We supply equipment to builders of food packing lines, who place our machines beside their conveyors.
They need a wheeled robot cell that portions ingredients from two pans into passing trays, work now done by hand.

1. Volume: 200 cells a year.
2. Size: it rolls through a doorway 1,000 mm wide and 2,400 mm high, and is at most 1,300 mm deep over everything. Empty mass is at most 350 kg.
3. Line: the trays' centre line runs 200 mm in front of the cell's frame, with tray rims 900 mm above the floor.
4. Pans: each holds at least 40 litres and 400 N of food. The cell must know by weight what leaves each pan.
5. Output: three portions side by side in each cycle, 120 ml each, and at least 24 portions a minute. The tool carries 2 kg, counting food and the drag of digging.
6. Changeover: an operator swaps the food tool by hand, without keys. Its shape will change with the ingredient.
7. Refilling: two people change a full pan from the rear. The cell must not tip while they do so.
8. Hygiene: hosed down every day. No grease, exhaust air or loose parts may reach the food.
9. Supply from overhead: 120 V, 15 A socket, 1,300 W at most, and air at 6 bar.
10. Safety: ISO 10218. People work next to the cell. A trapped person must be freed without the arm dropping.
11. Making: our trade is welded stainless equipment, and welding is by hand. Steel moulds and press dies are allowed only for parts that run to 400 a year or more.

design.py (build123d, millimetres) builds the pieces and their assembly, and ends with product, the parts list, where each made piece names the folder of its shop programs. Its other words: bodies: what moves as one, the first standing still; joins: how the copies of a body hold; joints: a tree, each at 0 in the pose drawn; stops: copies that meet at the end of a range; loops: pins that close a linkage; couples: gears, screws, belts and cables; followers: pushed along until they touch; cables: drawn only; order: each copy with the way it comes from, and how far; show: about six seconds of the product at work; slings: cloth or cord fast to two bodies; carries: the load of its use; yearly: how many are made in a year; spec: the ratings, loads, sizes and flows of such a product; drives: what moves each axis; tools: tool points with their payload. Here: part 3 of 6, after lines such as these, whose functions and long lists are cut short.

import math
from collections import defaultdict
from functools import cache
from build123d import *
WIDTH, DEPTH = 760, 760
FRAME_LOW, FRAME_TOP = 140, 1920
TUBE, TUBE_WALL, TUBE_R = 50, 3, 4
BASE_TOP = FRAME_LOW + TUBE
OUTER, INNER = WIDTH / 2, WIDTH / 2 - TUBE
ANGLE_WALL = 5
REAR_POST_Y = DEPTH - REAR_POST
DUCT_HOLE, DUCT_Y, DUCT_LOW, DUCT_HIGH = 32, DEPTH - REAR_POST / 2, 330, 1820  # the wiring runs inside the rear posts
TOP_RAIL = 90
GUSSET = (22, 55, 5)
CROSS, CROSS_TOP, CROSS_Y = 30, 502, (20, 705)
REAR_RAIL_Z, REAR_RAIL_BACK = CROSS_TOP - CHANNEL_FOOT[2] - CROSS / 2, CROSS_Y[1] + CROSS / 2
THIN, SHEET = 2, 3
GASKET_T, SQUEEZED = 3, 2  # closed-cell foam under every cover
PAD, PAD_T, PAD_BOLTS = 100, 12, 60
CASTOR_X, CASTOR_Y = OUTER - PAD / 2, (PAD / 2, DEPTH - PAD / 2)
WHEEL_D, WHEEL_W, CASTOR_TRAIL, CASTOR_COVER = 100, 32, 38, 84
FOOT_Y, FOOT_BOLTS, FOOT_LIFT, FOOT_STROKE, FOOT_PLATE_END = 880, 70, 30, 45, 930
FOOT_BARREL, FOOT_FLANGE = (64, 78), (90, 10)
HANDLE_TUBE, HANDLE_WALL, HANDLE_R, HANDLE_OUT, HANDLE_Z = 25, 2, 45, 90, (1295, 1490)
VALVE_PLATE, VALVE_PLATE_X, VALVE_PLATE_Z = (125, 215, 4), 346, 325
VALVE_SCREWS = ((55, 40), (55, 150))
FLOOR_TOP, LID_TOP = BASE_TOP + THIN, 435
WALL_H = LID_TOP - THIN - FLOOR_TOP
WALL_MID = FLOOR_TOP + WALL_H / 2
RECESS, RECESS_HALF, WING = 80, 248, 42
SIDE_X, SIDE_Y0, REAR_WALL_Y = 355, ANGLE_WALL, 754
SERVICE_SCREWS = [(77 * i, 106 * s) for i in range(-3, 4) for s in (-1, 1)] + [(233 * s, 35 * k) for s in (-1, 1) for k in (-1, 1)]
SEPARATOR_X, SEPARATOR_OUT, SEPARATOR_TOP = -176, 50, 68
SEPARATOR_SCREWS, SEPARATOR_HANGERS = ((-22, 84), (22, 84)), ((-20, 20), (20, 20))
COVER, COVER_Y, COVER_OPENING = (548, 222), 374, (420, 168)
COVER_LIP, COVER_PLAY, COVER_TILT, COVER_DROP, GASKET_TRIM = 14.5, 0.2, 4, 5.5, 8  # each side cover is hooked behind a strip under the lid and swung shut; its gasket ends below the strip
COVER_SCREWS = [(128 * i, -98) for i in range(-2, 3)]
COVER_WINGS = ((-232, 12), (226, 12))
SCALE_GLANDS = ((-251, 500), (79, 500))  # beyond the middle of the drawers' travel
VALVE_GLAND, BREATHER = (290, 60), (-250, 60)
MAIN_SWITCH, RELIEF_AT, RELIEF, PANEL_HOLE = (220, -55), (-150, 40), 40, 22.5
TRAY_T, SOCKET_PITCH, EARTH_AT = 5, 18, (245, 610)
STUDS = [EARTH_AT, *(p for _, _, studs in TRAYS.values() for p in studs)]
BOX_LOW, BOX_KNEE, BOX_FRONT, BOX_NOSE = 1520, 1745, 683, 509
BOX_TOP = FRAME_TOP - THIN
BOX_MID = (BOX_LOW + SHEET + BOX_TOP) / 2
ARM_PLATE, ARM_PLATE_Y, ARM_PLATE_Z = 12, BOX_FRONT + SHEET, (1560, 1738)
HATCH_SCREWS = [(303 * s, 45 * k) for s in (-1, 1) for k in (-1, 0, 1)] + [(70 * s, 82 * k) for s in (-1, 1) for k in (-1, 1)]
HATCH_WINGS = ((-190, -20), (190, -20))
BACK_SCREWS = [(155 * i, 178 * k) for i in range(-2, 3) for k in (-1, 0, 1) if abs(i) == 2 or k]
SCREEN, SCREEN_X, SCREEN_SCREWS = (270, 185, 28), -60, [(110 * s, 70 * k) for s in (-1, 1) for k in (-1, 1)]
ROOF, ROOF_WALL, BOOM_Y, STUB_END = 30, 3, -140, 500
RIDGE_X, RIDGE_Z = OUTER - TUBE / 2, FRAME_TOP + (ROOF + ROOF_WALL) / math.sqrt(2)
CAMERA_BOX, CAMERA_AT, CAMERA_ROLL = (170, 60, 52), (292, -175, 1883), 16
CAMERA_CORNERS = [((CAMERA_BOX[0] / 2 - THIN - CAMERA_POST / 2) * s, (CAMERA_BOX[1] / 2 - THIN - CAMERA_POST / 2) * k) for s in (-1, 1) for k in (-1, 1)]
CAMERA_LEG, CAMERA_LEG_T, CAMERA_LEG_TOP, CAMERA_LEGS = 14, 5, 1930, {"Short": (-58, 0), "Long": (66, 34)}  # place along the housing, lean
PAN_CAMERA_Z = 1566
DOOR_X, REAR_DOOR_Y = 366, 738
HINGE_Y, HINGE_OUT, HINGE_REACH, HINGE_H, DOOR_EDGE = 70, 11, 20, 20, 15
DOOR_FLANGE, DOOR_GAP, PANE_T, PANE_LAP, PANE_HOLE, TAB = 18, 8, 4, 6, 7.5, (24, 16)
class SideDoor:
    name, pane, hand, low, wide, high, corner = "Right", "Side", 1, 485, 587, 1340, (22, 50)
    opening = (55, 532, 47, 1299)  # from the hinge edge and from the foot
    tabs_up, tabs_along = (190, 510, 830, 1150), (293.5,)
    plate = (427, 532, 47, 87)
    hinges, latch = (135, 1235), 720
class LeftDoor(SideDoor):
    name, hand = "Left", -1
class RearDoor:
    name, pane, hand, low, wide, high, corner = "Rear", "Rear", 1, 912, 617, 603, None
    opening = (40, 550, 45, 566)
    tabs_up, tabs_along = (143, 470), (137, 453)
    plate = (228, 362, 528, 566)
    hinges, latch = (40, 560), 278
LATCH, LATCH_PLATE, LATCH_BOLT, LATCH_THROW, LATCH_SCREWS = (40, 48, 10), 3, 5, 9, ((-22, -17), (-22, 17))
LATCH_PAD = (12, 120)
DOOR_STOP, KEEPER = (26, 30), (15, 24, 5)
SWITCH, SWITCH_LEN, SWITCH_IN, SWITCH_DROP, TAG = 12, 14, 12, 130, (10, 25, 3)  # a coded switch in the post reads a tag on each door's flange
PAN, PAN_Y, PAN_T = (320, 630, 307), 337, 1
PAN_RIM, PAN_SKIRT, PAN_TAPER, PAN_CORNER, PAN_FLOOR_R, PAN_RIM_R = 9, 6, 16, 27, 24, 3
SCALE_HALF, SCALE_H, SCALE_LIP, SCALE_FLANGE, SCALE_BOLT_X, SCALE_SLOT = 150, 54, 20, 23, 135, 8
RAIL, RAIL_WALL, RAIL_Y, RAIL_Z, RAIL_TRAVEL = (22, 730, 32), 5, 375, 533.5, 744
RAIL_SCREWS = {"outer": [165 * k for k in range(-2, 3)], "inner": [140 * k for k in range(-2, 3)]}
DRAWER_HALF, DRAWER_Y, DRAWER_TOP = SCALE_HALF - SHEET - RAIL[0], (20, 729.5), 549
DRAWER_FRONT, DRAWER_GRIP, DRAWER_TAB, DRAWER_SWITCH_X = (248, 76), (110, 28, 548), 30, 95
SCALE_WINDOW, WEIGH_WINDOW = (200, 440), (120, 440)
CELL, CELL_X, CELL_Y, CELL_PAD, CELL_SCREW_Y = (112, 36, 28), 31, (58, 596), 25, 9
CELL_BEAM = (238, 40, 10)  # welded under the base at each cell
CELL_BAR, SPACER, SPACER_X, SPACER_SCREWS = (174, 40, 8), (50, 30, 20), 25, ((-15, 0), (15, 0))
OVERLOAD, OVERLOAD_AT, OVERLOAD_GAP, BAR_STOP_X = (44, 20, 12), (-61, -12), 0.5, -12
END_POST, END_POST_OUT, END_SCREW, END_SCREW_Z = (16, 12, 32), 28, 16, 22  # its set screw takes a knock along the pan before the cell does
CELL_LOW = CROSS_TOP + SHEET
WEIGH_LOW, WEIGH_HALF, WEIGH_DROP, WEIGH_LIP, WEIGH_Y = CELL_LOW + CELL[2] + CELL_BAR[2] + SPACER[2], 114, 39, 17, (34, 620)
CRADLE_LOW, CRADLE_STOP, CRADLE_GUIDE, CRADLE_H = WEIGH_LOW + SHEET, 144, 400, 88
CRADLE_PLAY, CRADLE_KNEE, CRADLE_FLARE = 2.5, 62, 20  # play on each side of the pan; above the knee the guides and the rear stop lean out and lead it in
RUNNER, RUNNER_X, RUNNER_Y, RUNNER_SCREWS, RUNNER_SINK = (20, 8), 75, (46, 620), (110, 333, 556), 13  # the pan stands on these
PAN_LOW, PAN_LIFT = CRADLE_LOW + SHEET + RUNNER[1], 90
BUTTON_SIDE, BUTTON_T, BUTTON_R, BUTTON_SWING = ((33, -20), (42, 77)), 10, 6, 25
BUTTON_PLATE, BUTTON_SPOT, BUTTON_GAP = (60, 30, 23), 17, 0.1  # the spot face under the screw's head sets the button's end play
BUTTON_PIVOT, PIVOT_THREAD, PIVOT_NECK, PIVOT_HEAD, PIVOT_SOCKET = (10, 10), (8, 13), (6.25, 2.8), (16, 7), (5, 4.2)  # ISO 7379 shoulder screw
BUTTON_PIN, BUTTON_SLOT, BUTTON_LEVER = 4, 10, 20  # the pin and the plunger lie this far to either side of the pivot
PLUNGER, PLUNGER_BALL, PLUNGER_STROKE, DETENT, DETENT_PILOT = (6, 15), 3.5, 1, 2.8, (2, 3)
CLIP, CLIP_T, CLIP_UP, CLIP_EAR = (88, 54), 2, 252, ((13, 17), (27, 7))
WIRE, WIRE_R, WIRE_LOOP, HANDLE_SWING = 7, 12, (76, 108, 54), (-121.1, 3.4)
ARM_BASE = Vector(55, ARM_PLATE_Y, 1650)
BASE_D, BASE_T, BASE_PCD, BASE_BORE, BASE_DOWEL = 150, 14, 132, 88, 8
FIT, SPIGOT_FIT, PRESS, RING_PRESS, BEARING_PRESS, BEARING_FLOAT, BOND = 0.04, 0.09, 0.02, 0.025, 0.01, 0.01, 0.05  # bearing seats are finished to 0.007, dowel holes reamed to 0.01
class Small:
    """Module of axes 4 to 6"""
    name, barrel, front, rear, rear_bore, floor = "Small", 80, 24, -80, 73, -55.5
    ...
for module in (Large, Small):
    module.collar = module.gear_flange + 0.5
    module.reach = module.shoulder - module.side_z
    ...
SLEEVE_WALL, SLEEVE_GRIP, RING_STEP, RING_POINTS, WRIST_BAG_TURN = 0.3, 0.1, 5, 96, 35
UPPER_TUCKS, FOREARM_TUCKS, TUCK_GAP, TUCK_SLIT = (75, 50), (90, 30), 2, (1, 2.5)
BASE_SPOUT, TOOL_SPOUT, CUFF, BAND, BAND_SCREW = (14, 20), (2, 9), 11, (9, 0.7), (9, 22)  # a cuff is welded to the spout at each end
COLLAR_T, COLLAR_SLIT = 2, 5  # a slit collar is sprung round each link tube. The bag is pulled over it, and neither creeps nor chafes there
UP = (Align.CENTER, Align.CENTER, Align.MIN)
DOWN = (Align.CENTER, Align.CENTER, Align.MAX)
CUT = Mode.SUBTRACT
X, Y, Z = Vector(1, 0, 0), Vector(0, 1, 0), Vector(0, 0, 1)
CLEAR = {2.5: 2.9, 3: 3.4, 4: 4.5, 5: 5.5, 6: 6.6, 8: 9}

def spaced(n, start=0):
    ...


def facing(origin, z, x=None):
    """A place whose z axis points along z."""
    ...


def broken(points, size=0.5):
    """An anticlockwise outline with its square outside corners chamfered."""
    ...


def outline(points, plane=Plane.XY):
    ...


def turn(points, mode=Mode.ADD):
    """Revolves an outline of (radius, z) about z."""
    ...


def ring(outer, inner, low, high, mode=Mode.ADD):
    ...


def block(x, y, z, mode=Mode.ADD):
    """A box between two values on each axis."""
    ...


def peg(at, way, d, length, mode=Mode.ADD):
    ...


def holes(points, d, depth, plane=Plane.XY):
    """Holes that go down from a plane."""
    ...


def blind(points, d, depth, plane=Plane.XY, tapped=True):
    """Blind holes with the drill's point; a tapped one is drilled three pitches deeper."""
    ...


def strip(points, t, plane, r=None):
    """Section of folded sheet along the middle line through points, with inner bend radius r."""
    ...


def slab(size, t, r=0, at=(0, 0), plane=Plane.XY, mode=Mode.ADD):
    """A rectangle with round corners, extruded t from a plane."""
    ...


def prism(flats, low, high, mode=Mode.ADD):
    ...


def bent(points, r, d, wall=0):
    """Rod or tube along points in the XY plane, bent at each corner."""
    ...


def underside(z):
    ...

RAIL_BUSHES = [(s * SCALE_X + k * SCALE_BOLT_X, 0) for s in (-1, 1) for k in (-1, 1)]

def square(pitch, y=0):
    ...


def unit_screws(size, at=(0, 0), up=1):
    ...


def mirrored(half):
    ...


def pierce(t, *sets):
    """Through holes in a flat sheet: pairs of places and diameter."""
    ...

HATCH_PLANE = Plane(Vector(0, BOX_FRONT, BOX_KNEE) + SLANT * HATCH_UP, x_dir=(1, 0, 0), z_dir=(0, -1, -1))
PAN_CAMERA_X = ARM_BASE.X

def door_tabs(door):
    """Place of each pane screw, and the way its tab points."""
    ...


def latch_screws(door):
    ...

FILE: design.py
@cache
def make_door_frame(door):
    t, (x0, x1, y0, y1) = SHEET, door.opening
    top = door.high - (door.corner[1] if door.corner else 0)
    with BuildPart() as frame:
        extrude(strip([(t / 2, -DOOR_FLANGE), (t / 2, -t / 2), (door.wide - t / 2, -t / 2), (door.wide - t / 2, -DOOR_FLANGE)], t, Plane.XZ), -top)
        if door.corner:
            extrude(outline([(2 * t, top), (door.wide - 2 * t, top), (door.wide - door.corner[0], door.high), (door.corner[0], door.high)]), -t)
        with BuildSketch():
            with Locations(((x0 + x1) / 2, (y0 + y1) / 2)):
                RectangleRounded(x1 - x0, y1 - y0, 4)
            for at, way in door_tabs(door):
                with Locations(Pos(at) * Rot(0, 0, way) * Pos(-TAB[0] / 2, 0)):
                    SlotCenterToCenter(TAB[0], TAB[1], mode=CUT)
            u0, u1, v0, v1 = door.plate
            with Locations(((u0 + u1) / 2, (v0 + v1) / 2)):
                Rectangle(u1 - u0 + 2, v1 - v0 + 2, mode=CUT)
            with Locations((x1 if door.hand > 0 else x0, door.latch)):
                Rectangle(2 * LATCH_PAD[0], LATCH_PAD[1], mode=CUT)
        extrude(amount=-t, mode=CUT)
        holes([at for at, _ in door_tabs(door)], CLEAR[5], t)
        holes(latch_screws(door), CLEAR[4], t)
    return frame.part


@cache
def make_pane(door):
    x0, x1, y0, y1 = door.opening
    with BuildPart() as pane:
        slab((x1 - x0 + 2 * PANE_LAP, y1 - y0 + 2 * PANE_LAP), PANE_T, 8, ((x0 + x1) / 2, (y0 + y1) / 2))
        pierce(PANE_T, ([at for at, _ in door_tabs(door)], PANE_HOLE))
    return pane.part


@cache
def make_hinge_pin_leaf():
    with BuildPart() as leaf:
        ring(14, 0, -HINGE_H, 0)
        turn(broken([(0, 0), (3, 0), (3, HINGE_H - 4), (0, HINGE_H - 4)], 1))
        block((-HINGE_REACH, 0), (-3, 3), (-HINGE_H, 0))
    return leaf.part


@cache
def make_hinge_eye_leaf(hand):
    with BuildPart() as leaf:
        ring(14, 0, 0, HINGE_H)
        extrude(outline([(0, 0), (0, -6 * hand), (DOOR_EDGE + 4, -HINGE_OUT * hand), (DOOR_EDGE + 22, -HINGE_OUT * hand), (DOOR_EDGE + 22, (5 - HINGE_OUT) * hand), (DOOR_EDGE + 4, (5 - HINGE_OUT) * hand)]), HINGE_H)
        ring(6.1, 0, 0, HINGE_H - 3, CUT)
    return leaf.part


@cache
def make_door_stop():
    with BuildPart() as stop:
        slab(DOOR_STOP, SHEET, at=(DOOR_STOP[0] / 2, 0))
        fillet(stop.edges().filter_by(Axis.Z).group_by(Axis.X)[-1], 5)
    return stop.part


@cache
def make_keeper():
    with BuildPart() as keeper:
        slab(KEEPER[:2], KEEPER[2], 3)
        Hole(LATCH_BOLT / 2 + 1)
    return keeper.part


@cache
def make_door_switch():
    with BuildPart() as switch:
        prism(SWITCH + 2, 0, 3)
        ring(SWITCH, 0, -SWITCH_LEN, 0)
    return switch.part


@cache
def make_door_tag():
    with BuildPart() as tag:
        slab(TAG[:2], TAG[2], 2)
    return tag.part


BOLT_OUT = LATCH[2] / 2 - 0.5


@cache
def make_latch_body():
    long, wide, high = LATCH
    with BuildPart() as body:
        slab((long, wide), LATCH_PLATE, 4, (-long / 2 - 1, 0))
        block((-long - 1, -1), (-6, 6), (0, high))
        peg((-long + 1, 0, BOLT_OUT), (1, 0, 0), LATCH_BOLT + 0.2, long, CUT)
        block((-15 - LATCH_THROW - 4, -15), (-2.1, 2.1), (BOLT_OUT, high), CUT)
        pierce(LATCH_PLATE, (LATCH_SCREWS, CLEAR[4]))
    return body.part


@cache
def make_latch_bolt():
    with BuildPart() as bolt:
        peg((-21, 0, BOLT_OUT), (1, 0, 0), LATCH_BOLT, 21 + LATCH_THROW - 2)
        block((-19, -15), (-2, 2), (BOLT_OUT, LATCH[2] + 2))
        peg((-17, 0, LATCH[2] + 1), (0, 0, 1), 11, 6)
    return bolt.part


# ---- Scales: x from the scale's middle
def along(y):
    return Plane.XZ.offset(-y)


def cell_screws(end, rows=CELL_Y):
    return [(CELL_X + end * (CELL[0] - CELL_PAD) / 2, y + k * CELL_SCREW_Y) for y in rows for k in (-1, 1)]


def spacer_screws(rows=CELL_Y):
    return [(SPACER_X + x, y) for y in rows for x, _ in SPACER_SCREWS]


CHANNEL_LEN, CHANNEL_BOLT = RAIL[1] + 4, RAIL_Y - CROSS_Y[0]


@cache
def make_drawer_channel():
    """y from the rail's middle. Its slots let it find the drawer's width before the bolts are tightened."""
    x, low, high = SCALE_HALF - SHEET / 2, CROSS_TOP + SHEET / 2, CROSS_TOP + SCALE_H - SHEET / 2
    with BuildPart() as channel:
        extrude(strip([(SCALE_HALF - SCALE_LIP, high), (x, high), (x, low), (SCALE_HALF - SCALE_FLANGE, low)], SHEET, Plane.XZ), CHANNEL_LEN / 2, both=True)
        with BuildSketch(Plane.XY.offset(CROSS_TOP)), Locations(*((SCALE_BOLT_X, s * CHANNEL_BOLT) for s in (-1, 1))):
            SlotOverall(SCALE_SLOT, CLEAR[5])
        extrude(amount=SHEET, mode=CUT)
        for y in RAIL_SCREWS["outer"]:
            peg((SCALE_HALF, y, RAIL_Z), (-1, 0, 0), CLEAR[5], SHEET, CUT)
    return channel.part


@cache
def make_rail_member(which):
    """Two channels on a middle bar, x from the rail's middle toward the frame; balls and end stops aren't drawn."""
    half, long, high = (v / 2 for v in RAIL)
    s = -1 if which == "inner" else 1
    with BuildPart() as member:
        if which == "middle":
            Box(2 * (half - RAIL_WALL) - 0.2, 2 * long, 2 * (high - RAIL_WALL) - 0.1)
        else:
            block((s * 0.5, s * half), (-long, long), (-high, high))
            chamfer(member.faces().sort_by(Axis.X)[-(s > 0)].edges().filter_by(Axis.Y), 1.5)
            block((0, s * (half - RAIL_WALL)), (-long, long), (RAIL_WALL - high, high - RAIL_WALL), CUT)
            for y in RAIL_SCREWS[which]:
                peg((0, y, 0), (s, 0, 0), 5, half, CUT)
    return member.part


@cache
def make_scale_base():
    x = DRAWER_HALF - SHEET / 2
    with BuildPart() as base:
        extrude(strip(mirrored([(x, DRAWER_TOP), (x, CROSS_TOP + SHEET / 2)]), SHEET, along(DRAWER_Y[1])), DRAWER_Y[1] - DRAWER_Y[0])
        floor = Plane.XY.offset(CELL_LOW)
        slab(SCALE_WINDOW, -SHEET, 20, (0, sum(CELL_Y) / 2), floor, CUT)
        holes(cell_screws(-1), CLEAR[6], SHEET, floor)
        for y in RAIL_SCREWS["inner"]:
            peg((-DRAWER_HALF, RAIL_Y + y, RAIL_Z), (1, 0, 0), CLEAR[5], 2 * DRAWER_HALF, CUT)
    return base.part


@cache
def make_drawer_front():
    """Flat, y up from the floor: a plate with a hand slot, and a tab for the switch's tag."""
    (wide, high), (long, slot, z), low = DRAWER_FRONT, DRAWER_GRIP, REAR_RAIL_Z - CROSS / 2
    with BuildPart() as front:
        with BuildSketch() as face:
            with Locations((0, CROSS_TOP + high / 2)):
                Rectangle(wide, high)
            with Locations((DRAWER_SWITCH_X, (CROSS_TOP + low) / 2)):
                Rectangle(DRAWER_TAB, CROSS_TOP - low)
            fillet(face.vertices(), 5)
            with Locations((0, z)):
                SlotOverall(long, slot, mode=CUT)
        extrude(amount=SHEET)
    return front.part


@cache
def make_load_cell():
    long, wide, high = CELL
    with BuildPart() as cell:
        Box(long, wide, high, align=UP)
        block((CELL_PAD - long / 2, long), (-wide, wide), (0, 2), CUT)
        block((-long, long / 2 - CELL_PAD), (-wide, wide), (high - 2, high), CUT)
        for s, plane in ((-1, underside(0)), (1, Plane.XY.offset(high))):
            holes([(s * (long - CELL_PAD) / 2, k * CELL_SCREW_Y) for k in (-1, 1)], 6, 14, plane)
            slab((54, 18), -1, 8, (0, high / 2), Plane.XZ.offset(wide / 2) if s < 0 else Plane.XZ.offset(1 - wide / 2), CUT)  # sealed gauge pockets
        peg((-long / 2, 0, high / 2), (-1, 0, 0), 10, 8)
    return cell.part


@cache
def make_cell_bar():
    with BuildPart() as bar:
        slab(CELL_BAR[:2], CELL_BAR[2], 4)
        pierce(CELL_BAR[2], (cell_screws(1, [0]), CLEAR[6]), (spacer_screws([0]), 6), ([(BAR_STOP_X, 0)], 5))
    return bar.part


@cache
def make_cell_beam():
    with BuildPart() as beam:
        Box(*CELL_BEAM, align=UP)
        pierce(CELL_BEAM[2], (cell_screws(-1, [0]), CLEAR[6]))
    return beam.part


@cache
def make_cell_spacer():
    with BuildPart() as spacer:
        Box(*SPACER, align=UP)
        pierce(SPACER[2], (SPACER_SCREWS, CLEAR[6]))
    return spacer.part


@cache
def make_end_post():
    with BuildPart() as post:
        Box(*END_POST, align=UP)
        peg((0, -END_POST[1] / 2, END_SCREW_Z), (0, 1, 0), 5, END_POST[1], CUT)
    return post.part


@cache
def make_overload_stop():
    with BuildPart() as stop:
        slab(OVERLOAD[:2], OVERLOAD[2], 3)
        pierce(OVERLOAD[2], ([(0, 0)], 5))
    return stop.part


RUNNER_BOLTS = [(k * RUNNER_X, y) for k in (-1, 1) for y in RUNNER_SCREWS]


def deck_holes(top):
    """The window and the holes that weigh plate and cradle share."""
    face = Plane.XY.offset(top)
    slab(WEIGH_WINDOW, -SHEET, 20, (0, sum(CELL_Y) / 2), face, CUT)
    holes(spacer_screws(), CLEAR[6], SHEET, face)
    holes(RUNNER_BOLTS, CLEAR[5], SHEET, face)


@cache
def make_weigh_plate():
    x, low = WEIGH_HALF - SHEET / 2, WEIGH_LOW - WEIGH_DROP + SHEET / 2
    with BuildPart() as plate:
        extrude(strip(mirrored([(WEIGH_HALF - WEIGH_LIP, low), (x, low), (x, WEIGH_LOW + SHEET / 2)]), SHEET, along(WEIGH_Y[1])), WEIGH_Y[1] - WEIGH_Y[0])
        deck_holes(CRADLE_LOW)
    return plate.part


@cache
def make_runner():
    (wide, high), (front, rear) = RUNNER, RUNNER_Y
    with BuildPart() as runner:
        block((-wide / 2, wide / 2), (front, rear), (0, high))
        with Locations(*((0, y, high) for y in RUNNER_SCREWS)):
            Cylinder(CLEAR[5] / 2, high, align=DOWN, mode=CUT)
            Cone(2.5, RUNNER_SINK / 2, RUNNER_SINK / 2 - 2.5, align=DOWN, mode=CUT)
    return runner.part


PAN_DRAFT = math.degrees(math.atan(PAN_TAPER / PAN[2]))


def pan_front(high):
    """From the pan's middle to its front wall, at that height over its floor."""
    return PAN_RIM + PAN_TAPER - PAN[1] / 2 - PAN_TAPER * high / PAN[2]


@cache
def make_cradle():
    t, low, knee, top = SHEET, CRADLE_LOW + SHEET / 2, CRADLE_LOW + CRADLE_KNEE, CRADLE_LOW + CRADLE_H
    clear, flare = CRADLE_PLAY + t / 2, (top - knee) * math.tan(math.radians(CRADLE_FLARE))
    front, rear = PAN_Y + pan_front(top - PAN_LOW) - clear, PAN_Y - pan_front(knee - PAN_LOW) + clear
    side = rear - PAN_Y - (PAN[1] - PAN[0]) / 2
    with BuildPart() as cradle:
        block((1.5 * t - side, side - 1.5 * t), (front + 1.5 * t, rear - 1.5 * t), (CRADLE_LOW, CRADLE_LOW + t))
        extrude(strip(mirrored([(side + flare, top), (side, knee), (side, low)]), t, along(PAN_Y)), CRADLE_GUIDE / 2, both=True)
        extrude(strip([(front, top), (front, low), (rear, low), (rear, knee), (rear + flare, top)], t, Plane.YZ), CRADLE_STOP / 2, both=True)
        tips = cradle.edges().filter_by(lambda e: abs(e.length - t) < 0.01 and abs(e.center().Z - top) < 0.01).group_by(Axis.Y)
        fillet(tips[0], 26)
        fillet([e for group in tips[1:] for e in group], 20)
        deck_holes(CRADLE_LOW + t)
    return cradle.part

@cache
def make_button_plate():
    with BuildPart() as plate:
        face = Plane.XY.offset(BUTTON_PLATE[2])
        slab(BUTTON_PLATE[:2], BUTTON_PLATE[2])
        blind([(0, 0)], PIVOT_THREAD[0], PIVOT_THREAD[1] + 2, face)
        pierce(BUTTON_PLATE[2], ([(BUTTON_LEVER, 0)], BUTTON_PIN - PRESS))
        blind([(-BUTTON_LEVER, 0)], *DETENT_PILOT, face, tapped=False)
        with Locations((-BUTTON_LEVER, 0, BUTTON_PLATE[2])):
            Cone(0, DETENT / 2, DETENT / 2, align=DOWN, mode=CUT)
    return plate.part


BUTTON_EYE = BUTTON_PIVOT[1] - 2 * BUTTON_GAP


@cache
def make_turn_button():
    sweep_angle = BUTTON_SWING - 2 * math.degrees(math.asin((BUTTON_SLOT - BUTTON_PIN) / 4 / BUTTON_LEVER))
    with BuildPart() as button:
        with BuildSketch() as face:
            Polygon(*mirrored(BUTTON_SIDE), align=None)
            fillet(face.vertices(), BUTTON_R)
            with BuildLine(mode=Mode.PRIVATE) as track:
                CenterArc((0, 0), BUTTON_LEVER, -sweep_angle, 2 * sweep_angle)
            SlotArc(track.edge(), BUTTON_SLOT, mode=CUT)
        extrude(amount=BUTTON_T)
        pierce(BUTTON_T, ([(0, 0)], BUTTON_PIVOT[0] + 0.1), ([(-BUTTON_LEVER, 0)], PLUNGER[0]))
        ring(BUTTON_SPOT, 0, BUTTON_EYE, BUTTON_T, CUT)
    return button.part


@cache
def make_plunger_body():
    """Its nose lies on z = 0, and its ball looks along z."""
    (d, long), r = PLUNGER, PLUNGER_BALL / 2
    with BuildPart() as body:
        turn(broken([(0, -long), (d / 2, -long), (d / 2, 0), (0, 0)]))
        holes([(0, 0)], PLUNGER_BALL - 0.1, 0.2)
        holes([(0, 0)], PLUNGER_BALL + 0.1, 5 * r, Plane.XY.offset(-0.2))
        prism(3, -long, 2.4 - long, CUT)
    return body.part


@cache
def make_plunger_ball():
    with BuildPart() as ball:
        Sphere(PLUNGER_BALL / 2)
    return ball.part


@cache
def make_shoulder_screw():
    (d, long), (m, tip), (neck, relief), (head, high), (flats, deep) = BUTTON_PIVOT, PIVOT_THREAD, PIVOT_NECK, PIVOT_HEAD, PIVOT_SOCKET
    top = long + high
    with BuildPart() as screw:
        turn([(0, -tip), (0.4 * m, -tip), (m / 2, 0.1 * m - tip), (m / 2, -relief), (neck / 2, -relief), (neck / 2, 0), (d / 2, 0), (d / 2, long),
              (head / 2, long), (head / 2, top - 0.1 * m), (head / 2 - 0.1 * m, top), (0, top)])
        prism(flats, top - deep, top, CUT)
    return screw.part


@cache
def pan_form(inset):
    """What lies above the pan's outside (inset 0) or inside: the body, the rim, and its skirt, whose foot is carried on all round."""
    floor = (PAN[0] - 2 * (PAN_RIM + PAN_TAPER + inset), PAN[1] - 2 * (PAN_RIM + PAN_TAPER + inset))
    rim, short = PAN[2] - PAN_T + inset, PAN_T - inset
    with BuildPart() as ridge:
        slab((PAN[0] - 2 * short, PAN[1] - 2 * short), -PAN_SKIRT, PAN_CORNER + PAN_TAPER + PAN_RIM - short, plane=Plane.XY.offset(rim))
        fillet(ridge.edges().group_by(Axis.Z)[-1], PAN_RIM_R + inset)
    with BuildPart() as form:
        slab((PAN[0] + 200, PAN[1] + 200), 30, plane=Plane.XY.offset(rim - PAN_SKIRT))
        add(ridge.part, mode=CUT)
        with BuildSketch(Plane.XY.offset(inset)):
            RectangleRounded(*floor, PAN_CORNER - inset)
        extrude(amount=rim - inset, taper=-PAN_DRAFT)
        fillet(form.edges().group_by(Axis.Z)[0], PAN_FLOOR_R - inset)
        fillet(form.faces().filter_by(Plane.XY).sort_by(Axis.Z)[2].inner_wires()[0].edges(), PAN_RIM_R + inset)
    return form.part


@cache
def make_pan():
    with BuildPart() as pan:
        add(pan_form(0))
        add(pan_form(PAN_T), mode=CUT)
        slab(PAN[:2], PAN[2] + 1, PAN_CORNER + PAN_TAPER + PAN_RIM, mode=Mode.INTERSECT)
    return pan.part


CLIP_ROOM = WIRE + 1.2


@cache
def make_handle_clip():
    t, half, ((low, proud), (high, flat)) = CLIP_T, (CLIP_ROOM + CLIP_T) / 2, CLIP_EAR
    with BuildPart() as clip:
        extrude(strip([(-half - 20, t / 2), (-half, t / 2), (-half, CLIP_ROOM + t / 2), (half, CLIP_ROOM + t / 2), (half, t / 2), (low, t / 2)], t, Plane.YZ), CLIP[1] / 2, both=True)
        extrude(strip(mirrored([((CLIP[0] - t) / 2, proud), ((CLIP[0] - t) / 2, t / 2)]), t, along(high)), high - low)  # ears that stop the handle clear of the rim
        extrude(outline([(low + 3, proud), (high, flat), (high, proud)], Plane.YZ), CLIP[0], both=True, mode=CUT)
    return clip.part


WIRE_PATH = mirrored([(8, 0), (WIRE_LOOP[0] / 2, 0), (WIRE_LOOP[1] / 2, -WIRE_LOOP[2])])


@cache
def make_drop_handle():
    with BuildPart() as handle:
        bent(WIRE_PATH, WIRE_R, WIRE)
    return handle.part


# ================================================================ Bought units of the cell
CASTOR_PLATE_LOW = FRAME_LOW - PAD_T - 4


@cache
def make_castor_top():
    with BuildPart() as top:
        slab((82, 82), 4, 8, plane=Plane.XY.offset(CASTOR_PLATE_LOW))
        holes(square(PAD_BOLTS), CLEAR[8], 4, Plane.XY.offset(CASTOR_PLATE_LOW + 4))
        ring(20, 0, CASTOR_PLATE_LOW - 10, CASTOR_PLATE_LOW)
    return top.part


@cache
def make_castor_fork(brake):
    hub, side = (CASTOR_TRAIL, WHEEL_D / 2), -WHEEL_W / 2 - 1
    with BuildPart() as fork:
        with BuildSketch(along(side)):
            with Locations(hub):
                Circle(CASTOR_COVER / 2)
            Polygon((hub[0] - CASTOR_COVER / 2, hub[1]), (24, hub[1]), (15, 112), (-7, 112), align=None)
        extrude(amount=14)
        fillet(fork.faces().sort_by(Axis.Y)[0].edges().filter_by(lambda e: e.center().Z < 111), 6)
        turn([(0, 104), (22, 104), (30, 110), (32, CASTOR_PLATE_LOW - 3), (29, CASTOR_PLATE_LOW), (0, CASTOR_PLATE_LOW)])
        ring(20.2, 0, CASTOR_PLATE_LOW - 10.2, CASTOR_PLATE_LOW, CUT)
        peg((hub[0], side, hub[1]), (0, 1, 0), 12, WHEEL_W + 1)
        if brake:
            block((hub[0] + 36, hub[0] + 62), (side - 9, side - 1), (48, 58))
            extrude(outline([(hub[0] + 56, 52), (hub[0] + 62, 48), (hub[0] + 77, 62), (hub[0] + 75, 66), (hub[0] + 56, 58)], along(10)), 10 - side + 9)
    return fork.part


@cache
def make_castor_wheel():
    with BuildPart() as wheel:
        Cylinder(WHEEL_D / 2, WHEEL_W)
        fillet(wheel.edges().filter_by(GeomType.CIRCLE), 9)
        Hole(6.05)
    return wheel.part


@cache
def make_foot_cylinder():
    with BuildPart() as body:
        (d, high), (flange, t) = FOOT_BARREL, FOOT_FLANGE
        slab((flange, flange), t, 10)
        turn(broken([(0, 0), (d / 2, 0), (d / 2, high), (d / 2 - 7, high), (d / 2 - 7, high - 5), (0, high - 5)], 1.5))
        ring(40, 0, 10, 22 + FOOT_STROKE, CUT)
        ring(16.1, 0, 0, 10, CUT)
        holes(square(FOOT_BOLTS), CLEAR[6], t, underside(0))
        ring(12, 0, high - 5, high + 8)
    return body.part


@cache
def make_foot_rod():
    with BuildPart() as rod:
        ring(16, 0, FOOT_LIFT + 36 - FRAME_LOW, 10 + FOOT_STROKE)
        ring(39.9, 0, 10 + FOOT_STROKE, 22 + FOOT_STROKE)
        ring(12, 0, FOOT_LIFT + 18 - FRAME_LOW, FOOT_LIFT + 36 - FRAME_LOW)
    return rod.part


@cache
def make_levelling_foot():
    with BuildPart() as foot:
        turn([(0, 0), (40, 0), (42, 3), (42, 9), (34, 19), (15, 31), (12, 36), (6, 36), (6, 16), (0, 16)])
    return foot.part


@cache
def make_hand_valve():
    with BuildPart() as valve:
        slab((70, 165), 24, 8, (55, 95))
        slab((52, 54), -1, 3, (55, 110), Plane.XY.offset(24), CUT)  # the label's recess
        peg((55, 158, 24), Z, 26, 3)
        peg((55, 158, 27), Z, 18, 9)  # knob
        holes([(x, -y) for x, y in VALVE_SCREWS], 5, 12, underside(0))
    return valve.part


@cache
def make_water_separator():
    """Along z from the enclosure wall's middle; y from the bowl's axis."""
    with BuildPart() as unit:
        turn([(0, -84), (20, -84), (28.5, -74), (29.5, -64), (29.5, -32), (31, -30), (31, 22), (0, 22)])
        slab((72, 64), 14, 10, plane=Plane.XY.offset(20))
        slab((66, 60), SEPARATOR_TOP - 34, 6, plane=Plane.XY.offset(34))
        block((-20, 20), (-35, -28), (42, 62))
        peg((0, 0, -48), (0, -1, 0), 32, 38)
        with BuildSketch(Plane.XZ.offset(30)), Locations((0, -48)):
            RegularPolygon(17, 6, major_radius=False)
        extrude(amount=7)
        peg((0, -33, -48), (0, -1, 0), 22, 6, CUT)  # sight glass
        peg((0, 0, -84), (0, 0, 1), 10, 8, CUT)
        for s in (-1, 1):
            peg((33 * s, 0, 54), (-s, 0, 0), 12, 9, CUT)
        holes(SEPARATOR_HANGERS, 5, 8, Plane.XY.offset(SEPARATOR_TOP))
    return unit.part


@cache
def make_separator_drain():
    with BuildPart() as drain:
        turn([(0, -114), (8, -114), (8, -100), (6, -100), (6, -96), (11, -94), (11, -84), (5, -84), (5, -78), (0, -78)])
    return drain.part


@cache
def make_push_in_elbow():
    with BuildPart() as elbow:
        peg((0, 0, 0), (-1, 0, 0), 12, 7)
        peg((0, 0, 0), (1, 0, 0), 14, 22)
        peg((16, 0, 7.5), (0, 0, -1), 15, 28)
    return elbow.part


def sockets(size):
    return min(size[0] // SOCKET_PITCH - 1, 10)


@cache
def make_unit(size):
    """A boxed electric unit: cooling ribs on top, sockets along one side, two threads below."""
    long, wide, high = size
    with BuildPart() as unit:
        slab((long, wide), high, 3)
        with Locations((0, 0, high)), GridLocations(12, 0, int(long // 12) - 1, 1):
            Box(6, wide, 8, mode=CUT)
        with Locations((0, -wide / 2, high / 2)), GridLocations(SOCKET_PITCH, 0, sockets(size), 1):
            Box(13, 8, 12, mode=CUT)
        holes([(x, -y) for x, y in unit_screws(size)], 5, 10, underside(0))
    return unit.part


@cache
def make_touchscreen():
    with BuildPart() as screen:
        slab(SCREEN[:2], SCREEN[2], 12)
        slab((SCREEN[0] - 40, SCREEN[1] - 40), -1, 2, plane=Plane.XY.offset(SCREEN[2]), mode=CUT)
        holes(SCREEN_SCREWS, 5, 10, underside(0))
    return screen.part


@cache
def make_stop_button():
    with BuildPart() as button:
        turn([(0, -12), (11, -12), (11, 0), (15, 0), (15, 12), (10, 12), (10, 20), (20, 22), (20, 30), (14, 35), (0, 36)])
    return button.part


@cache
def make_push_button():
    with BuildPart() as button:
        turn([(0, -12), (11, -12), (11, 0), (15, 0), (15, 11), (12, 11), (12, 9), (0, 9)])
    return button.part


@cache
def make_main_switch():
    with BuildPart() as switch:
        ring(22, 0, -12, 0)
        slab((48, 48), 6, 4)
        ring(40, 0, 6, 14)
        slab((12, 40), 30, 3)
        peg((-6, 12, 23), (1, 0, 0), 7, 12, CUT)  # for a padlock
    return switch.part


@cache
def make_relief_vent():
    with BuildPart() as vent:
        prism(46, 0, 5)
        turn([(0, -10), (RELIEF / 2, -10), (RELIEF / 2, 5), (22, 5), (22, 15), (18, 19), (0, 19)])
        ring(32, 0, -10, 13, CUT)
        for y in (-12, -6, 0, 6, 12):
            peg((0, y, 9), (-1, 0, 0), 5, 30, CUT)
    return vent.part


@cache
def make_stop_contacts():
    with BuildPart() as contacts:
        ring(32, 0, -14, 0)
        slab((30, 36), -24, 2, plane=Plane.XY.offset(-14))
        ring(22, 0, -12, 0, CUT)
    return contacts.part


TOWER_D, TOWER_LENSES, TOWER_LENS_H = 50, (24, 68, 112), 34


@cache
def make_signal_tower():
    with BuildPart() as tower:
        turn([(0, -8), (8, -8), (8, 0), (TOWER_D / 2, 0), (TOWER_D / 2, 195), (18, 210), (0, 213)])
        for z in TOWER_LENSES:
            ring(TOWER_D + 2, TOWER_D - 8, z, z + TOWER_LENS_H, CUT)
    return tower.part


@cache
def make_tower_lens():
    with BuildPart() as lens:
        ring(TOWER_D, TOWER_D - 8, 0, TOWER_LENS_H)
    return lens.part


@cache
def make_supply_plug(d, length):
    with BuildPart() as plug:
        turn([(0, -8), (8, -8), (8, 0), (d / 2, 0), (d / 2, 0.6 * length), (7, length - 6), (7, length), (0, length)])
    return plug.part


@cache
def make_breather():
    with BuildPart() as vent:
        prism(19, 0, 4)
        turn([(0, -8), (8, -8), (8, 4), (9, 4), (9, 9), (7, 11), (0, 11)])
    return vent.part


@cache
def make_antenna():
    with BuildPart() as dome:
        turn([(0, -8), (8, -8), (8, 0), (26, 0), (26, 14), (21, 25), (11, 31), (0, 32)])
    return dome.part


# ================================================================ Sleeve
def row_at(rows, z):
    """The row at z, on curves through the given rows that never overshoot them."""
    k = min(max(sum(r[0] <= z for r in rows) - 1, 0), len(rows) - 2)
    h, t = rows[k + 1][0] - rows[k][0], (z - rows[k][0]) / (rows[k + 1][0] - rows[k][0])

    def slope(n, i):
        p, q = ((rows[m + 1][i] - rows[m][i]) / (rows[m + 1][0] - rows[m][0]) for m in (max(n - 1, 0), min(n, len(rows) - 2)))
        return 2 * p * q / (p + q) if p * q > 0 else 0

    return [(1 + 2 * t) * (1 - t) ** 2 * rows[k][i] + t * (1 - t) ** 2 * h * slope(k, i) + t * t * (3 - 2 * t) * rows[k + 1][i] + t * t * (t - 1) * h * slope(k + 1, i) for i in range(1, 7)]


def fold_height(bag, z, angle, radius):
    """What the single folds add at one place; each runs out softly at its ends."""
    height = 0
    for a0, z0, a1, z1, high, wide in bag.folds:
        u, run = radius * math.radians((angle - a0 + 180) % 360 - 180), radius * math.radians(a1 - a0)
        t = min(max((u * run + (z - z0) * (z1 - z0)) / (run ** 2 + (z1 - z0) ** 2), 0), 1)
        height += high * math.exp(-((u - t * run) ** 2 + (z - z0 - t * (z1 - z0)) ** 2) / wide ** 2) * (0.4 + 2.4 * t * (1 - t))
    return height


def bag_ring(bag, z):
    """The outside at height z: a full oval, raised by slanting gathers, pleats and folds."""
    (x0, x1, y0, y1, gather, pleat), points = row_at(bag.rows, z), []
    for angle in spaced(RING_POINTS, 90):
        a = math.radians(angle)
        c, s = math.cos(a), math.sin(a)
        full = (abs(c) ** bag.fullness + abs(s) ** bag.fullness) ** (-1 / bag.fullness)
        phase = 2 * math.pi * z / bag.wave + 3.2 * math.sin(a + z / 83) + 1.3 * math.sin(2 * a - z / 47)
        rise = gather * (0.5 + 0.5 * math.sin(phase)) ** 2 * (1.5 + 0.5 * math.sin(3 * a + z / 31)) + pleat * (0.5 + 0.5 * math.sin(7 * a + z / 60 + math.sin(2 * a))) ** 2
        rise += fold_height(bag, z, angle, (x1 - x0 + y1 - y0) / 4)
        points.append(Vector((x0 + x1) / 2 + c * (full * (x1 - x0) / 2 + rise), (y0 + y1) / 2 + s * (full * (y1 - y0) / 2 + rise), z))
    return points


@cache
def bag_rings(bag, inset, low, high):
    """Rings of points at even steps along the outline, inset from the outside. Where the bulge is cut short, its end stays open."""
    if inset:
        rings, moved = bag_rings(bag, 0, low, high), []
        for k, ring in enumerate(rings):
            below, above = rings[max(k - 1, 0)], rings[min(k + 1, len(rings) - 1)]
            moved.append([p - (ring[(n + 1) % len(ring)] - ring[n - 1]).cross(above[n] - below[n]).normalized() * inset for n, p in enumerate(ring)])
        for k, z, inward in ((0, low, 1), (-1, high, -1)):
            if z == bag.rows[k][0]:
                moved[k] = [Vector(p.X, p.Y, z + inward * inset) for p in moved[k]]
            else:
                moved[k] = [p + (q - p) * ((z - p.Z) / (q.Z - p.Z)) for p, q in zip(moved[k], moved[k + inward])]
        return moved
    fine = [low + (high - low) * k / 1200 for k in range(1201)]
    rows, run = [row_at(bag.rows, z) for z in fine], [0]
    for p, q in zip(rows, rows[1:]):
        run.append(run[-1] + math.hypot((high - low) / 1200, 0.4 * max(abs(u - v) for u, v in zip(p[:4], q[:4]))))
    count = round(run[-1] / RING_STEP)
    return [bag_ring(bag, fine[min(range(1201), key=lambda n: abs(run[n] - run[-1] * k / count))]) for k in range(count + 1)]


def ring_wire(points, arcs=4):
    """A smooth closed curve through the points."""
    span, at = len(points) // arcs, lambda n: points[n % len(points)]
    return Wire([Edge.make_spline([at(k + n) for n in range(span + 1)], [(at(n + 1) - at(n - 1)) / 2 for n in (k, k + span)], parameters=list(range(span + 1)), scale=False)
                 for k in range(0, len(points), span)])


@cache
def bag_form(inset, bag, low=None, high=None):
    return Solid.make_loft([ring_wire(points) for points in bag_rings(bag, inset, low or bag.rows[0][0], high or bag.rows[-1][0])])


@cache
def layer(bag, inset):
    """A tucked layer follows its bulge, narrower all round."""
    class Layer(bag):
        rows = tuple((z, x0 + inset, x1 - inset, y0 + inset, y1 - inset, *waves) for z, x0, x1, y0, y1, *waves in bag.rows)
    return Layer


@cache
def tuck_form(name, grow):
    """The air in a section's tucks: a slit round it beside the weld, and behind that the pocket between the two tucked layers of each bulge."""
    (seam, inward, depths), (near, far) = TUCKS[name], TUCK_SLIT
    between = lambda *ends: sorted(seam + inward * end for end in ends)
    with BuildPart() as air:
        block((-WIDTH, WIDTH), (-WIDTH, WIDTH), between(near - grow, far + grow))
        for bag, deep in depths.items():
            add(bag_form(-grow, layer(bag, TUCK_GAP), *between(near + SLEEVE_WALL, deep + grow)))
            add(bag_form(grow, layer(bag, 2 * TUCK_GAP), *between(0, deep + near)), mode=CUT)
    return air.part


@cache
def sleeve_form(name, inset):
    """A section's outside (inset 0) or the room in it."""
    with BuildPart() as form:
        for bag, *ends in SECTIONS[name]:
            add(bag_form(inset, bag, *ends).moved(BAGS.get(bag, Location())))
        if name == "Shoulder":
            with Locations(SLEEVE_BASE * Pos(0, 0, BASE_SPOUT[0])):
                Cylinder(BASE_D / 2 + SLEEVE_WALL - inset, BASE_SPOUT[1] - BASE_SPOUT[0], align=UP)
        if name == "Wrist":
            with Locations(SLEEVE_TOOL * Pos(0, 0, TOOL_SPOUT[1] + SLEEVE_WALL - inset)):
                Cylinder(Small.socket_out / 2 + inset, TOOL_SPOUT[1] + SLEEVE_WALL, align=DOWN, mode=CUT)
        if name in TUCKS:
            add(tuck_form(name, inset), mode=CUT)
    return form.part


@cache
def make_sleeve(name):
    with BuildPart() as section:
        add(sleeve_form(name, 0))
        add(sleeve_form(name, SLEEVE_WALL), mode=CUT)
        if name == "Wrist":
            with Locations(SLEEVE_TOOL * Pos(0, 0, TOOL_SPOUT[1] + SLEEVE_WALL)):
                Cylinder(Small.socket_out / 2 + SLEEVE_WALL, SLEEVE_WALL, align=DOWN, mode=CUT)
    return section.part


@cache
def make_sleeve_collar(name):
    """It fills its section from the link tube out, and lies askew to that tube."""
    (bag, low, high), (root, along, d) = *SECTIONS[name], COLLARS[name]
    z = (low + high) / 2
    middle = root + along * ((z - root.Z) / along.Z)
    with BuildPart() as collar:
        with BuildSketch(Plane.XY.offset(z - COLLAR_T / 2)):
            add(Face(ring_wire([Vector(p.X, p.Y) for p in bag_rings(bag, SLEEVE_WALL, z, high)[0]])))
            with Locations((middle.X, middle.Y)):
                Ellipse((d - SLEEVE_GRIP) / 2, (d - SLEEVE_GRIP) / 2 / abs(along.Z), mode=CUT)
                Rectangle(2 * d, COLLAR_SLIT, align=(Align.MIN, Align.CENTER), mode=CUT)
        extrude(amount=COLLAR_T)
    return collar.part


@cache
def make_cuff(on_d):
    with BuildPart() as cuff:
        ring(on_d - SLEEVE_GRIP + 2 * SLEEVE_WALL, on_d - SLEEVE_GRIP, -CUFF / 2, CUFF / 2)
    return cuff.part


@cache
def make_band_clamp(on_d):
    r = (on_d - SLEEVE_GRIP) / 2 + SLEEVE_WALL
    with BuildPart() as clamp:
        ring(2 * (r + BAND[1]), 2 * r, -BAND[0] / 2, BAND[0] / 2)
        peg((r + BAND_SCREW[0] / 2 + BAND[1] / 2, -BAND_SCREW[1] / 2, 0), Y, *BAND_SCREW)
    return clamp.part


# ================================================================ Where each copy sits, what it moves with, how it is joined, and the order of assembly
places, bodies, joins, joints, couples, drives, loops, stops, cables, order = defaultdict(list), defaultdict(list, frame=[]), [], [], [], [], [], [], [], []


def put(piece, at, body="frame"):
    places[piece].append(at)
    name = f"{piece}-{len(places[piece])}"
    bodies[body].append(name)
    return name


def xyz(v):
    return [round(c, 4) for c in v]


def point(at, p=(0, 0, 0)):
    return xyz((at * Pos(p)).position)


def way(at, v=Z):
    return xyz((at * Pos(v)).position - at.position)


def step(steps, names, come_from, travel=80):
    steps.append({"put": [names] if isinstance(names, str) else list(names), "from": xyz(come_from), "travel": travel})


def fit(steps, piece, at, come_from, body="frame", travel=80, **joined):
    """Puts one copy in; joined names the copies that it is welded, glued or pressed to."""
    name = put(piece, at, body)
    step(steps, name, come_from, travel)
    for how, others in joined.items():
        joins.extend([name, other, how] for other in ([others] if isinstance(others, str) else others))
    return name


def screws(steps, piece, at, points, body="frame", travel=40, way_out=()):
    """Screws that go in side by side, down from the plane of at."""
    step(steps, names := [put(piece, at * Pos(p), body) for p in points], way(at), travel)
    if way_out:
        steps[-1] = {"put": names, "path": [way(at, Z * travel), *map(xyz, way_out)]}


def bushes(steps, d, at, points, wall):
    """Blind bushes, welded into the wall whose face is the plane of at."""
    step(steps, names := [put(f"Weld bush M{d}", at * Pos(p)) for p in points], way(at), 20)
    joins.extend([name, wall, "weld"] for name in names)


def group(steps, name, inner, *path):
    steps.append({"group": name, "steps": inner})
    steps.append({"put": [f"@{name}"], "path": [xyz(move) for move in path]})


def lock_nut(steps, at, wall, *way_out):
    steps.append({"put": [put("Lock nut", at * Pos(0, 0, -wall) * FLIP)], "path": [way(at, -10 * Z), *map(xyz, way_out)]})


def stud_and_nut(steps, piece, at, wall, *way_out):
    """A part with an M16 stud in a sheet, and its lock nut behind."""
    fit(steps, piece, at, way(at), travel=12)
    lock_nut(steps, at, wall, *way_out)


def joint(name, kind, on, moves, at, axis, span=None, **more):
    joints.append({"name": name, "type": kind, "on": on, "moves": moves, "at": xyz(at), "axis": xyz(axis), **({"range": list(span)} if span else {}), **more})


FLIP = Rot(180, 0, 0)
SIDES = {-1: "Left", 1: "Right"}

# Every screw, stud and nut goes in with food-grade thread locker, but for those that are turned by hand.
# ---- Weldment: TIG, every seam of the two enclosures tight, ground smooth and passivated
rails = []
for a in (0, 90, 180, 270):
    at = Pos(0, DEPTH / 2, FRAME_LOW + TUBE / 2) * Rot(0, 0, a) * Pos(0, (TUBE - DEPTH) / 2, 0)
    rails.append(fit(order, "Base rail", at, Z, weld=rails[-1:] + rails[:1] * (a == 270)))
side_rail = {1: rails[1], -1: rails[3]}
for s in SIDES:
    for rear, y in enumerate(CASTOR_Y):
        fit(order, ("Castor plate", "Foot plate")[rear], Pos(s * CASTOR_X, y, FRAME_LOW - PAD_T), -Z, weld=[side_rail[s], rails[2 * rear]])
front_post = {s: fit(order, f"{SIDES[s]} front post", Pos(s * OUTER, 0, BASE_TOP) * Rot(0, 0, 45 + 45 * s), Z, weld=[rails[0], side_rail[s]]) for s in SIDES}
rear_post = {s: fit(order, f"{SIDES[s]} rear post", Pos(s * RIDGE_X, DUCT_Y, BASE_TOP), Z, weld=side_rail[s]) for s in SIDES}
floor = fit(order, "Enclosure floor", Pos(0, 0, BASE_TOP), Z, weld=[*rails, *front_post.values(), *rear_post.values()])
for p in STUDS:
    fit(order, "Weld stud", Pos(*p, BASE_TOP), -Z, travel=30, weld=floor)
fit(order, "Front bar", Pos(0, 0, FRAME_LOW), -Z, weld=rails[0])  # after the studs, two of which it covers from below
front_wall = fit(order, "Enclosure front", Pos(0, 0, FLOOR_TOP), Z, travel=260, weld=[floor, *front_post.values()])
FRONT_FACE = facing((0, RECESS, WALL_MID), -Y, X)
bushes(order, 5, FRONT_FACE, SERVICE_SCREWS, front_wall)
side_wall = {s: fit(order, "Enclosure side", facing((s * (SIDE_X - SHEET / 2) - SHEET / 2, COVER_Y, WALL_MID), X, Y), Z, travel=260, weld=[floor, front_post[s], rear_post[s]]) for s in SIDES}
SIDE_FACE = {s: facing((s * SIDE_X, COVER_Y, WALL_MID), s * X, Y) for s in SIDES}
for s in SIDES:
    for d, points in ((5, COVER_SCREWS), (6, COVER_WINGS)):
        bushes(order, d, SIDE_FACE[s], [(u, s * v) for u, v in points], side_wall[s])
BACK_WALL = facing((0, REAR_WALL_Y, WALL_MID), -Y, X)
back_wall = fit(order, "Enclosure back", BACK_WALL, Y, weld=[floor, *rear_post.values()])
enclosure_lid = fit(order, "Enclosure lid", Pos(0, 0, LID_TOP - THIN), Z, weld=[front_wall, back_wall, *side_wall.values(), *front_post.values(), *rear_post.values()])
for s in SIDES:
    fit(order, "Cover lip", SIDE_FACE[s] * Pos(0, s * (WALL_H - COVER_LIP) / 2, SQUEEZED + THIN + COVER_PLAY), s * X, weld=enclosure_lid)
front_rail = fit(order, "Front cross rail", Pos(0, CROSS_Y[0], CROSS_TOP - SQUEEZED - CROSS / 2), Z, weld=front_post.values())
bushes(order, 5, Pos(0, CROSS_Y[0], CROSS_TOP - SQUEEZED), RAIL_BUSHES, front_rail)
rear_rail = fit(order, "Rear cross rail", Pos(0, CROSS_Y[1], REAR_RAIL_Z), Z, weld=rear_post.values())
for x, _ in RAIL_BUSHES:
    fit(order, "Channel foot", Pos(x, RAIL_Y + CHANNEL_BOLT, CROSS_TOP), Z, weld=rear_rail)
BUTTON_AT = facing((0, REAR_RAIL_BACK + BUTTON_PLATE[2], REAR_RAIL_Z), Y, -X)
button_plate = fit(order, "Button plate", BUTTON_AT * Pos(0, 0, -BUTTON_PLATE[2]), Y, weld=rear_rail)
top_rail = {}
for s in SIDES:
    top_rail[s] = fit(order, "Top rail", facing((s * RIDGE_X, TUBE, FRAME_TOP - TOP_RAIL / 2), Y, X), Z, travel=100, weld=[front_post[s], rear_post[s]])
    fit(order, "Rail cap", facing((s * (RIDGE_X - ANGLE_WALL / 2), TUBE, FRAME_TOP - TOP_RAIL / 2), -Y, X), Z, travel=100, weld=top_rail[s])
    for y, k, post in ((TUBE, 1, front_post[s]), (REAR_POST_Y, -1, rear_post[s])):
        fit(order, "Gusset", facing((s * (OUTER - TUBE_R - GUSSET[2] / 2) + k * GUSSET[2] / 2, y, FRAME_TOP - TOP_RAIL), -k * X, k * Y), s * X, weld=[top_rail[s], post])
BASE = facing(ARM_BASE, -Y, X)
arm_plate = fit(order, "Arm plate", BASE * Pos(0, 0, -ARM_PLATE), Y, travel=100, weld=rear_post.values())
skin = fit(order, "Box skin", Pos(), -Y, travel=300, weld=[arm_plate, *rear_post.values(), *top_rail.values()])
HATCH_AT = HATCH_PLANE.location
for d, points in ((5, HATCH_SCREWS), (6, HATCH_WINGS)):
    bushes(order, d, HATCH_AT, points, skin)
for s in SIDES:
    fit(order, "Box cheek", facing((s * (INNER + SHEET / 2) - SHEET / 2, REAR_POST_Y, FRAME_TOP - TOP_RAIL), X, Y), -Y, travel=100, weld=[skin, top_rail[s]])
BOX_BACK = facing((0, REAR_WALL_Y - SHEET, BOX_MID), Y, -X)
box_back = fit(order, "Box back", BOX_BACK, Y, weld=[skin, *rear_post.values()])
bushes(order, 5, BOX_BACK * Pos(0, 0, SHEET), BACK_SCREWS, box_back)
fit(order, "Box top", Pos(0, 0, BOX_TOP), Z, weld=[skin, box_back, *rear_post.values(), *top_rail.values()])
RIDGE_UP = Rot(-135, 0, 0)
stub = {s: fit(order, f"{SIDES[s]} boom stub", Pos(s * RIDGE_X, 0, RIDGE_Z) * Rot(0, 0, 90) * RIDGE_UP, Z, weld=top_rail[s]) for s in SIDES}
boom = fit(order, "Boom", Pos(0, BOOM_Y, RIDGE_Z) * RIDGE_UP, Z, weld=stub.values())
for s in SIDES:
    fit(order, "Push handle", facing((s * RIDGE_X, DEPTH, HANDLE_Z[0]), X, Y), Y, weld=rear_post[s])
VALVE = facing((VALVE_PLATE_X, DEPTH, VALVE_PLATE_Z), X, Y)
fit(order, "Valve plate", VALVE, Y, weld=rear_post[1])

# Camera housings: top face at z = 0, the gland toward -x
CAMERAS = [Pos(s * CAMERA_AT[0], *CAMERA_AT[1:]) * Rot(0, 0, 90 - 90 * s) * Rot(0, CAMERA_ROLL, 0) for s in SIDES] + [Pos(PAN_CAMERA_X, BOX_FRONT - CAMERA_BOX[1] / 2, PAN_CAMERA_Z)]
LEG_Y = BOOM_Y - ROOF / math.sqrt(2) - CAMERA_LEG_T / 2
for k, at in enumerate(CAMERAS):
    inner, s = [], 2 * k - 1
    housing = fit(inner, "Camera housing", at, Z)
    for corner in CAMERA_CORNERS:
        fit(inner, "Camera post", at * Pos(*corner, -CAMERA_BOX[2]), way(at, -Z), weld=housing)
    for kind, (x, _) in CAMERA_LEGS.items() if k < 2 else ():
        foot = point(at, (x, 0, 0))
        joins.append([fit(inner, f"{kind} camera leg", facing((foot[0], LEG_Y, foot[2]), -s * Y, s * X), Z, weld=housing), boom, "weld"])
    if k == 2:
        joins.append([housing, skin, "weld"])
    group(order, f"camera housing {k + 1}", inner, -100 * Y)

# Guards: hinge axis, the way along the door, outward, and the posts at its two edges
GUARDS = [("right door", SideDoor, Vector(DOOR_X + HINGE_OUT, HINGE_Y), Y, X, front_post[1], rear_post[1]), ("left door", LeftDoor, Vector(-DOOR_X - HINGE_OUT, HINGE_Y), Y, -X, front_post[-1], rear_post[-1]),
          ("rear door", RearDoor, Vector(INNER - HINGE_REACH, REAR_DOOR_Y + HINGE_OUT), -X, Y, rear_post[1], rear_post[-1])]
DOOR_SWING = {"right door": 178, "left door": 178, "rear door": 109}
door_stop, door_switch = {}, {}
for name, door, axis, run, out, hinge_post, latch_post in GUARDS:
    for z in door.hinges:
        fit(order, "Hinge pin leaf", facing(axis + Z * (door.low + z), Z, run), out, weld=hinge_post)
    edge = axis + run * (DOOR_EDGE + door.wide + DOOR_GAP) - out * HINGE_OUT + Z * (door.low + door.latch)
    door_stop[name] = fit(order, "Door stop", facing(edge - out * DOOR_FLANGE - Z * 60, -out, -run), -run, weld=latch_post)
    fit(order, "Keeper", facing(edge + out * BOLT_OUT, -run, out), -run, weld=latch_post)
    door_switch[name] = facing(edge - out * SWITCH_IN - Z * SWITCH_DROP, -run, out)

# ---- Castors and levelling feet
for s in SIDES:
    for rear, y in enumerate(CASTOR_Y):
        at, name = Pos(s * CASTOR_X, y, 0), f"{SIDES[s].lower()} {('front', 'rear')[rear]} castor"
        fork = at * Rot(0, 0, 180 * rear + 6)
        kind = ("Braked castor", "Castor")[rear]
        step(order, [put(f"{kind} top", at), put(f"{kind} fork", fork, name), put(f"{kind} wheel", fork * Pos(CASTOR_TRAIL, 0, WHEEL_D / 2) * Rot(90, 0, 0), f"{name} wheel")], -Z)
        for u, v in square(PAD_BOLTS):
            order.append({"put": [put("Hex bolt M8x12", at * Pos(u, v, CASTOR_PLATE_LOW) * FLIP)], "path": [[0, 0, -13], [3 * u, 3 * v, 0]]})
        joint(name, "hinge", "frame", name, at.position, Z)
        joint(f"{name} wheel", "hinge", name, f"{name} wheel", point(fork, (CASTOR_TRAIL, 0, WHEEL_D / 2)), way(fork, Y))
    at, name = Pos(s * CASTOR_X, FOOT_Y, FRAME_LOW), f"{SIDES[s].lower()} foot"
    pair = [put("Foot cylinder", at), put("Foot rod", at, name)]
    order.append({"put": pair, "path": [[0, 0, 95], [0, 150, 0]]})
    screws(order, "Hex bolt M6x20", at * Pos(0, 0, FOOT_FLANGE[1]), square(FOOT_BOLTS), travel=110, way_out=[Y * 200])
    fit(order, "Levelling foot", Pos(s * CASTOR_X, FOOT_Y, FOOT_LIFT), -Z, name, 25)
    joint(name, "slide", "frame", name, at.position, -Z, (0, FOOT_STROKE))  # a level floor is met at FOOT_LIFT
    drives.append({"joint": name, "by": pair, "rated": 400, "peak": 450, "speed": 50})
fit(order, "Hand valve", VALVE * Pos(0, 0, VALVE_PLATE[2]), X)
screws(order, "Hex bolt M5x12", VALVE * FLIP, [(x, -y) for x, y in VALVE_SCREWS])

# ---- Electrics of the lower enclosure, in through its openings
for s in SIDES:
    for z, way_out in ((DUCT_LOW, [Y * (COVER_Y - DUCT_Y), X * s * 300]), (DUCT_HIGH, [Y * 200])):
        order.append({"put": [put("Grommet", facing((s * INNER, DUCT_Y, z), -s * X))], "path": [xyz(move) for move in (-s * 80 * X, *way_out)]})
for x, y in SCALE_GLANDS:
    stud_and_nut(order, "Twin cable gland", Pos(x, y, LID_TOP), THIN)
stud_and_nut(order, "Cable gland", VALVE_GLAND_AT := BACK_WALL * Pos(VALVE_GLAND) * FLIP, SHEET, -Y * (REAR_WALL_Y - COVER_Y), X * 200)
stud_and_nut(order, "Breather", BACK_WALL * Pos(BREATHER) * FLIP, SHEET, -Y * (REAR_WALL_Y - COVER_Y), -X * 200)
fit(order, "Relief vent", RELIEF_VENT := BACK_WALL * Pos(RELIEF_AT) * FLIP, Y, travel=20)
fit(order, "Main switch", ISOLATOR := BACK_WALL * Pos(MAIN_SWITCH) * FLIP, Y, travel=20)
for piece, at in (("Relief vent nut", RELIEF_VENT * Pos(0, 0, -SHEET) * FLIP), ("Main switch contacts", ISOLATOR * Pos(0, 0, -SHEET))):
    order.append({"put": [put(piece, at)], "path": [xyz(-Y * (REAR_WALL_Y - COVER_Y)), [math.copysign(400, at.position.X), 0, 0]]})
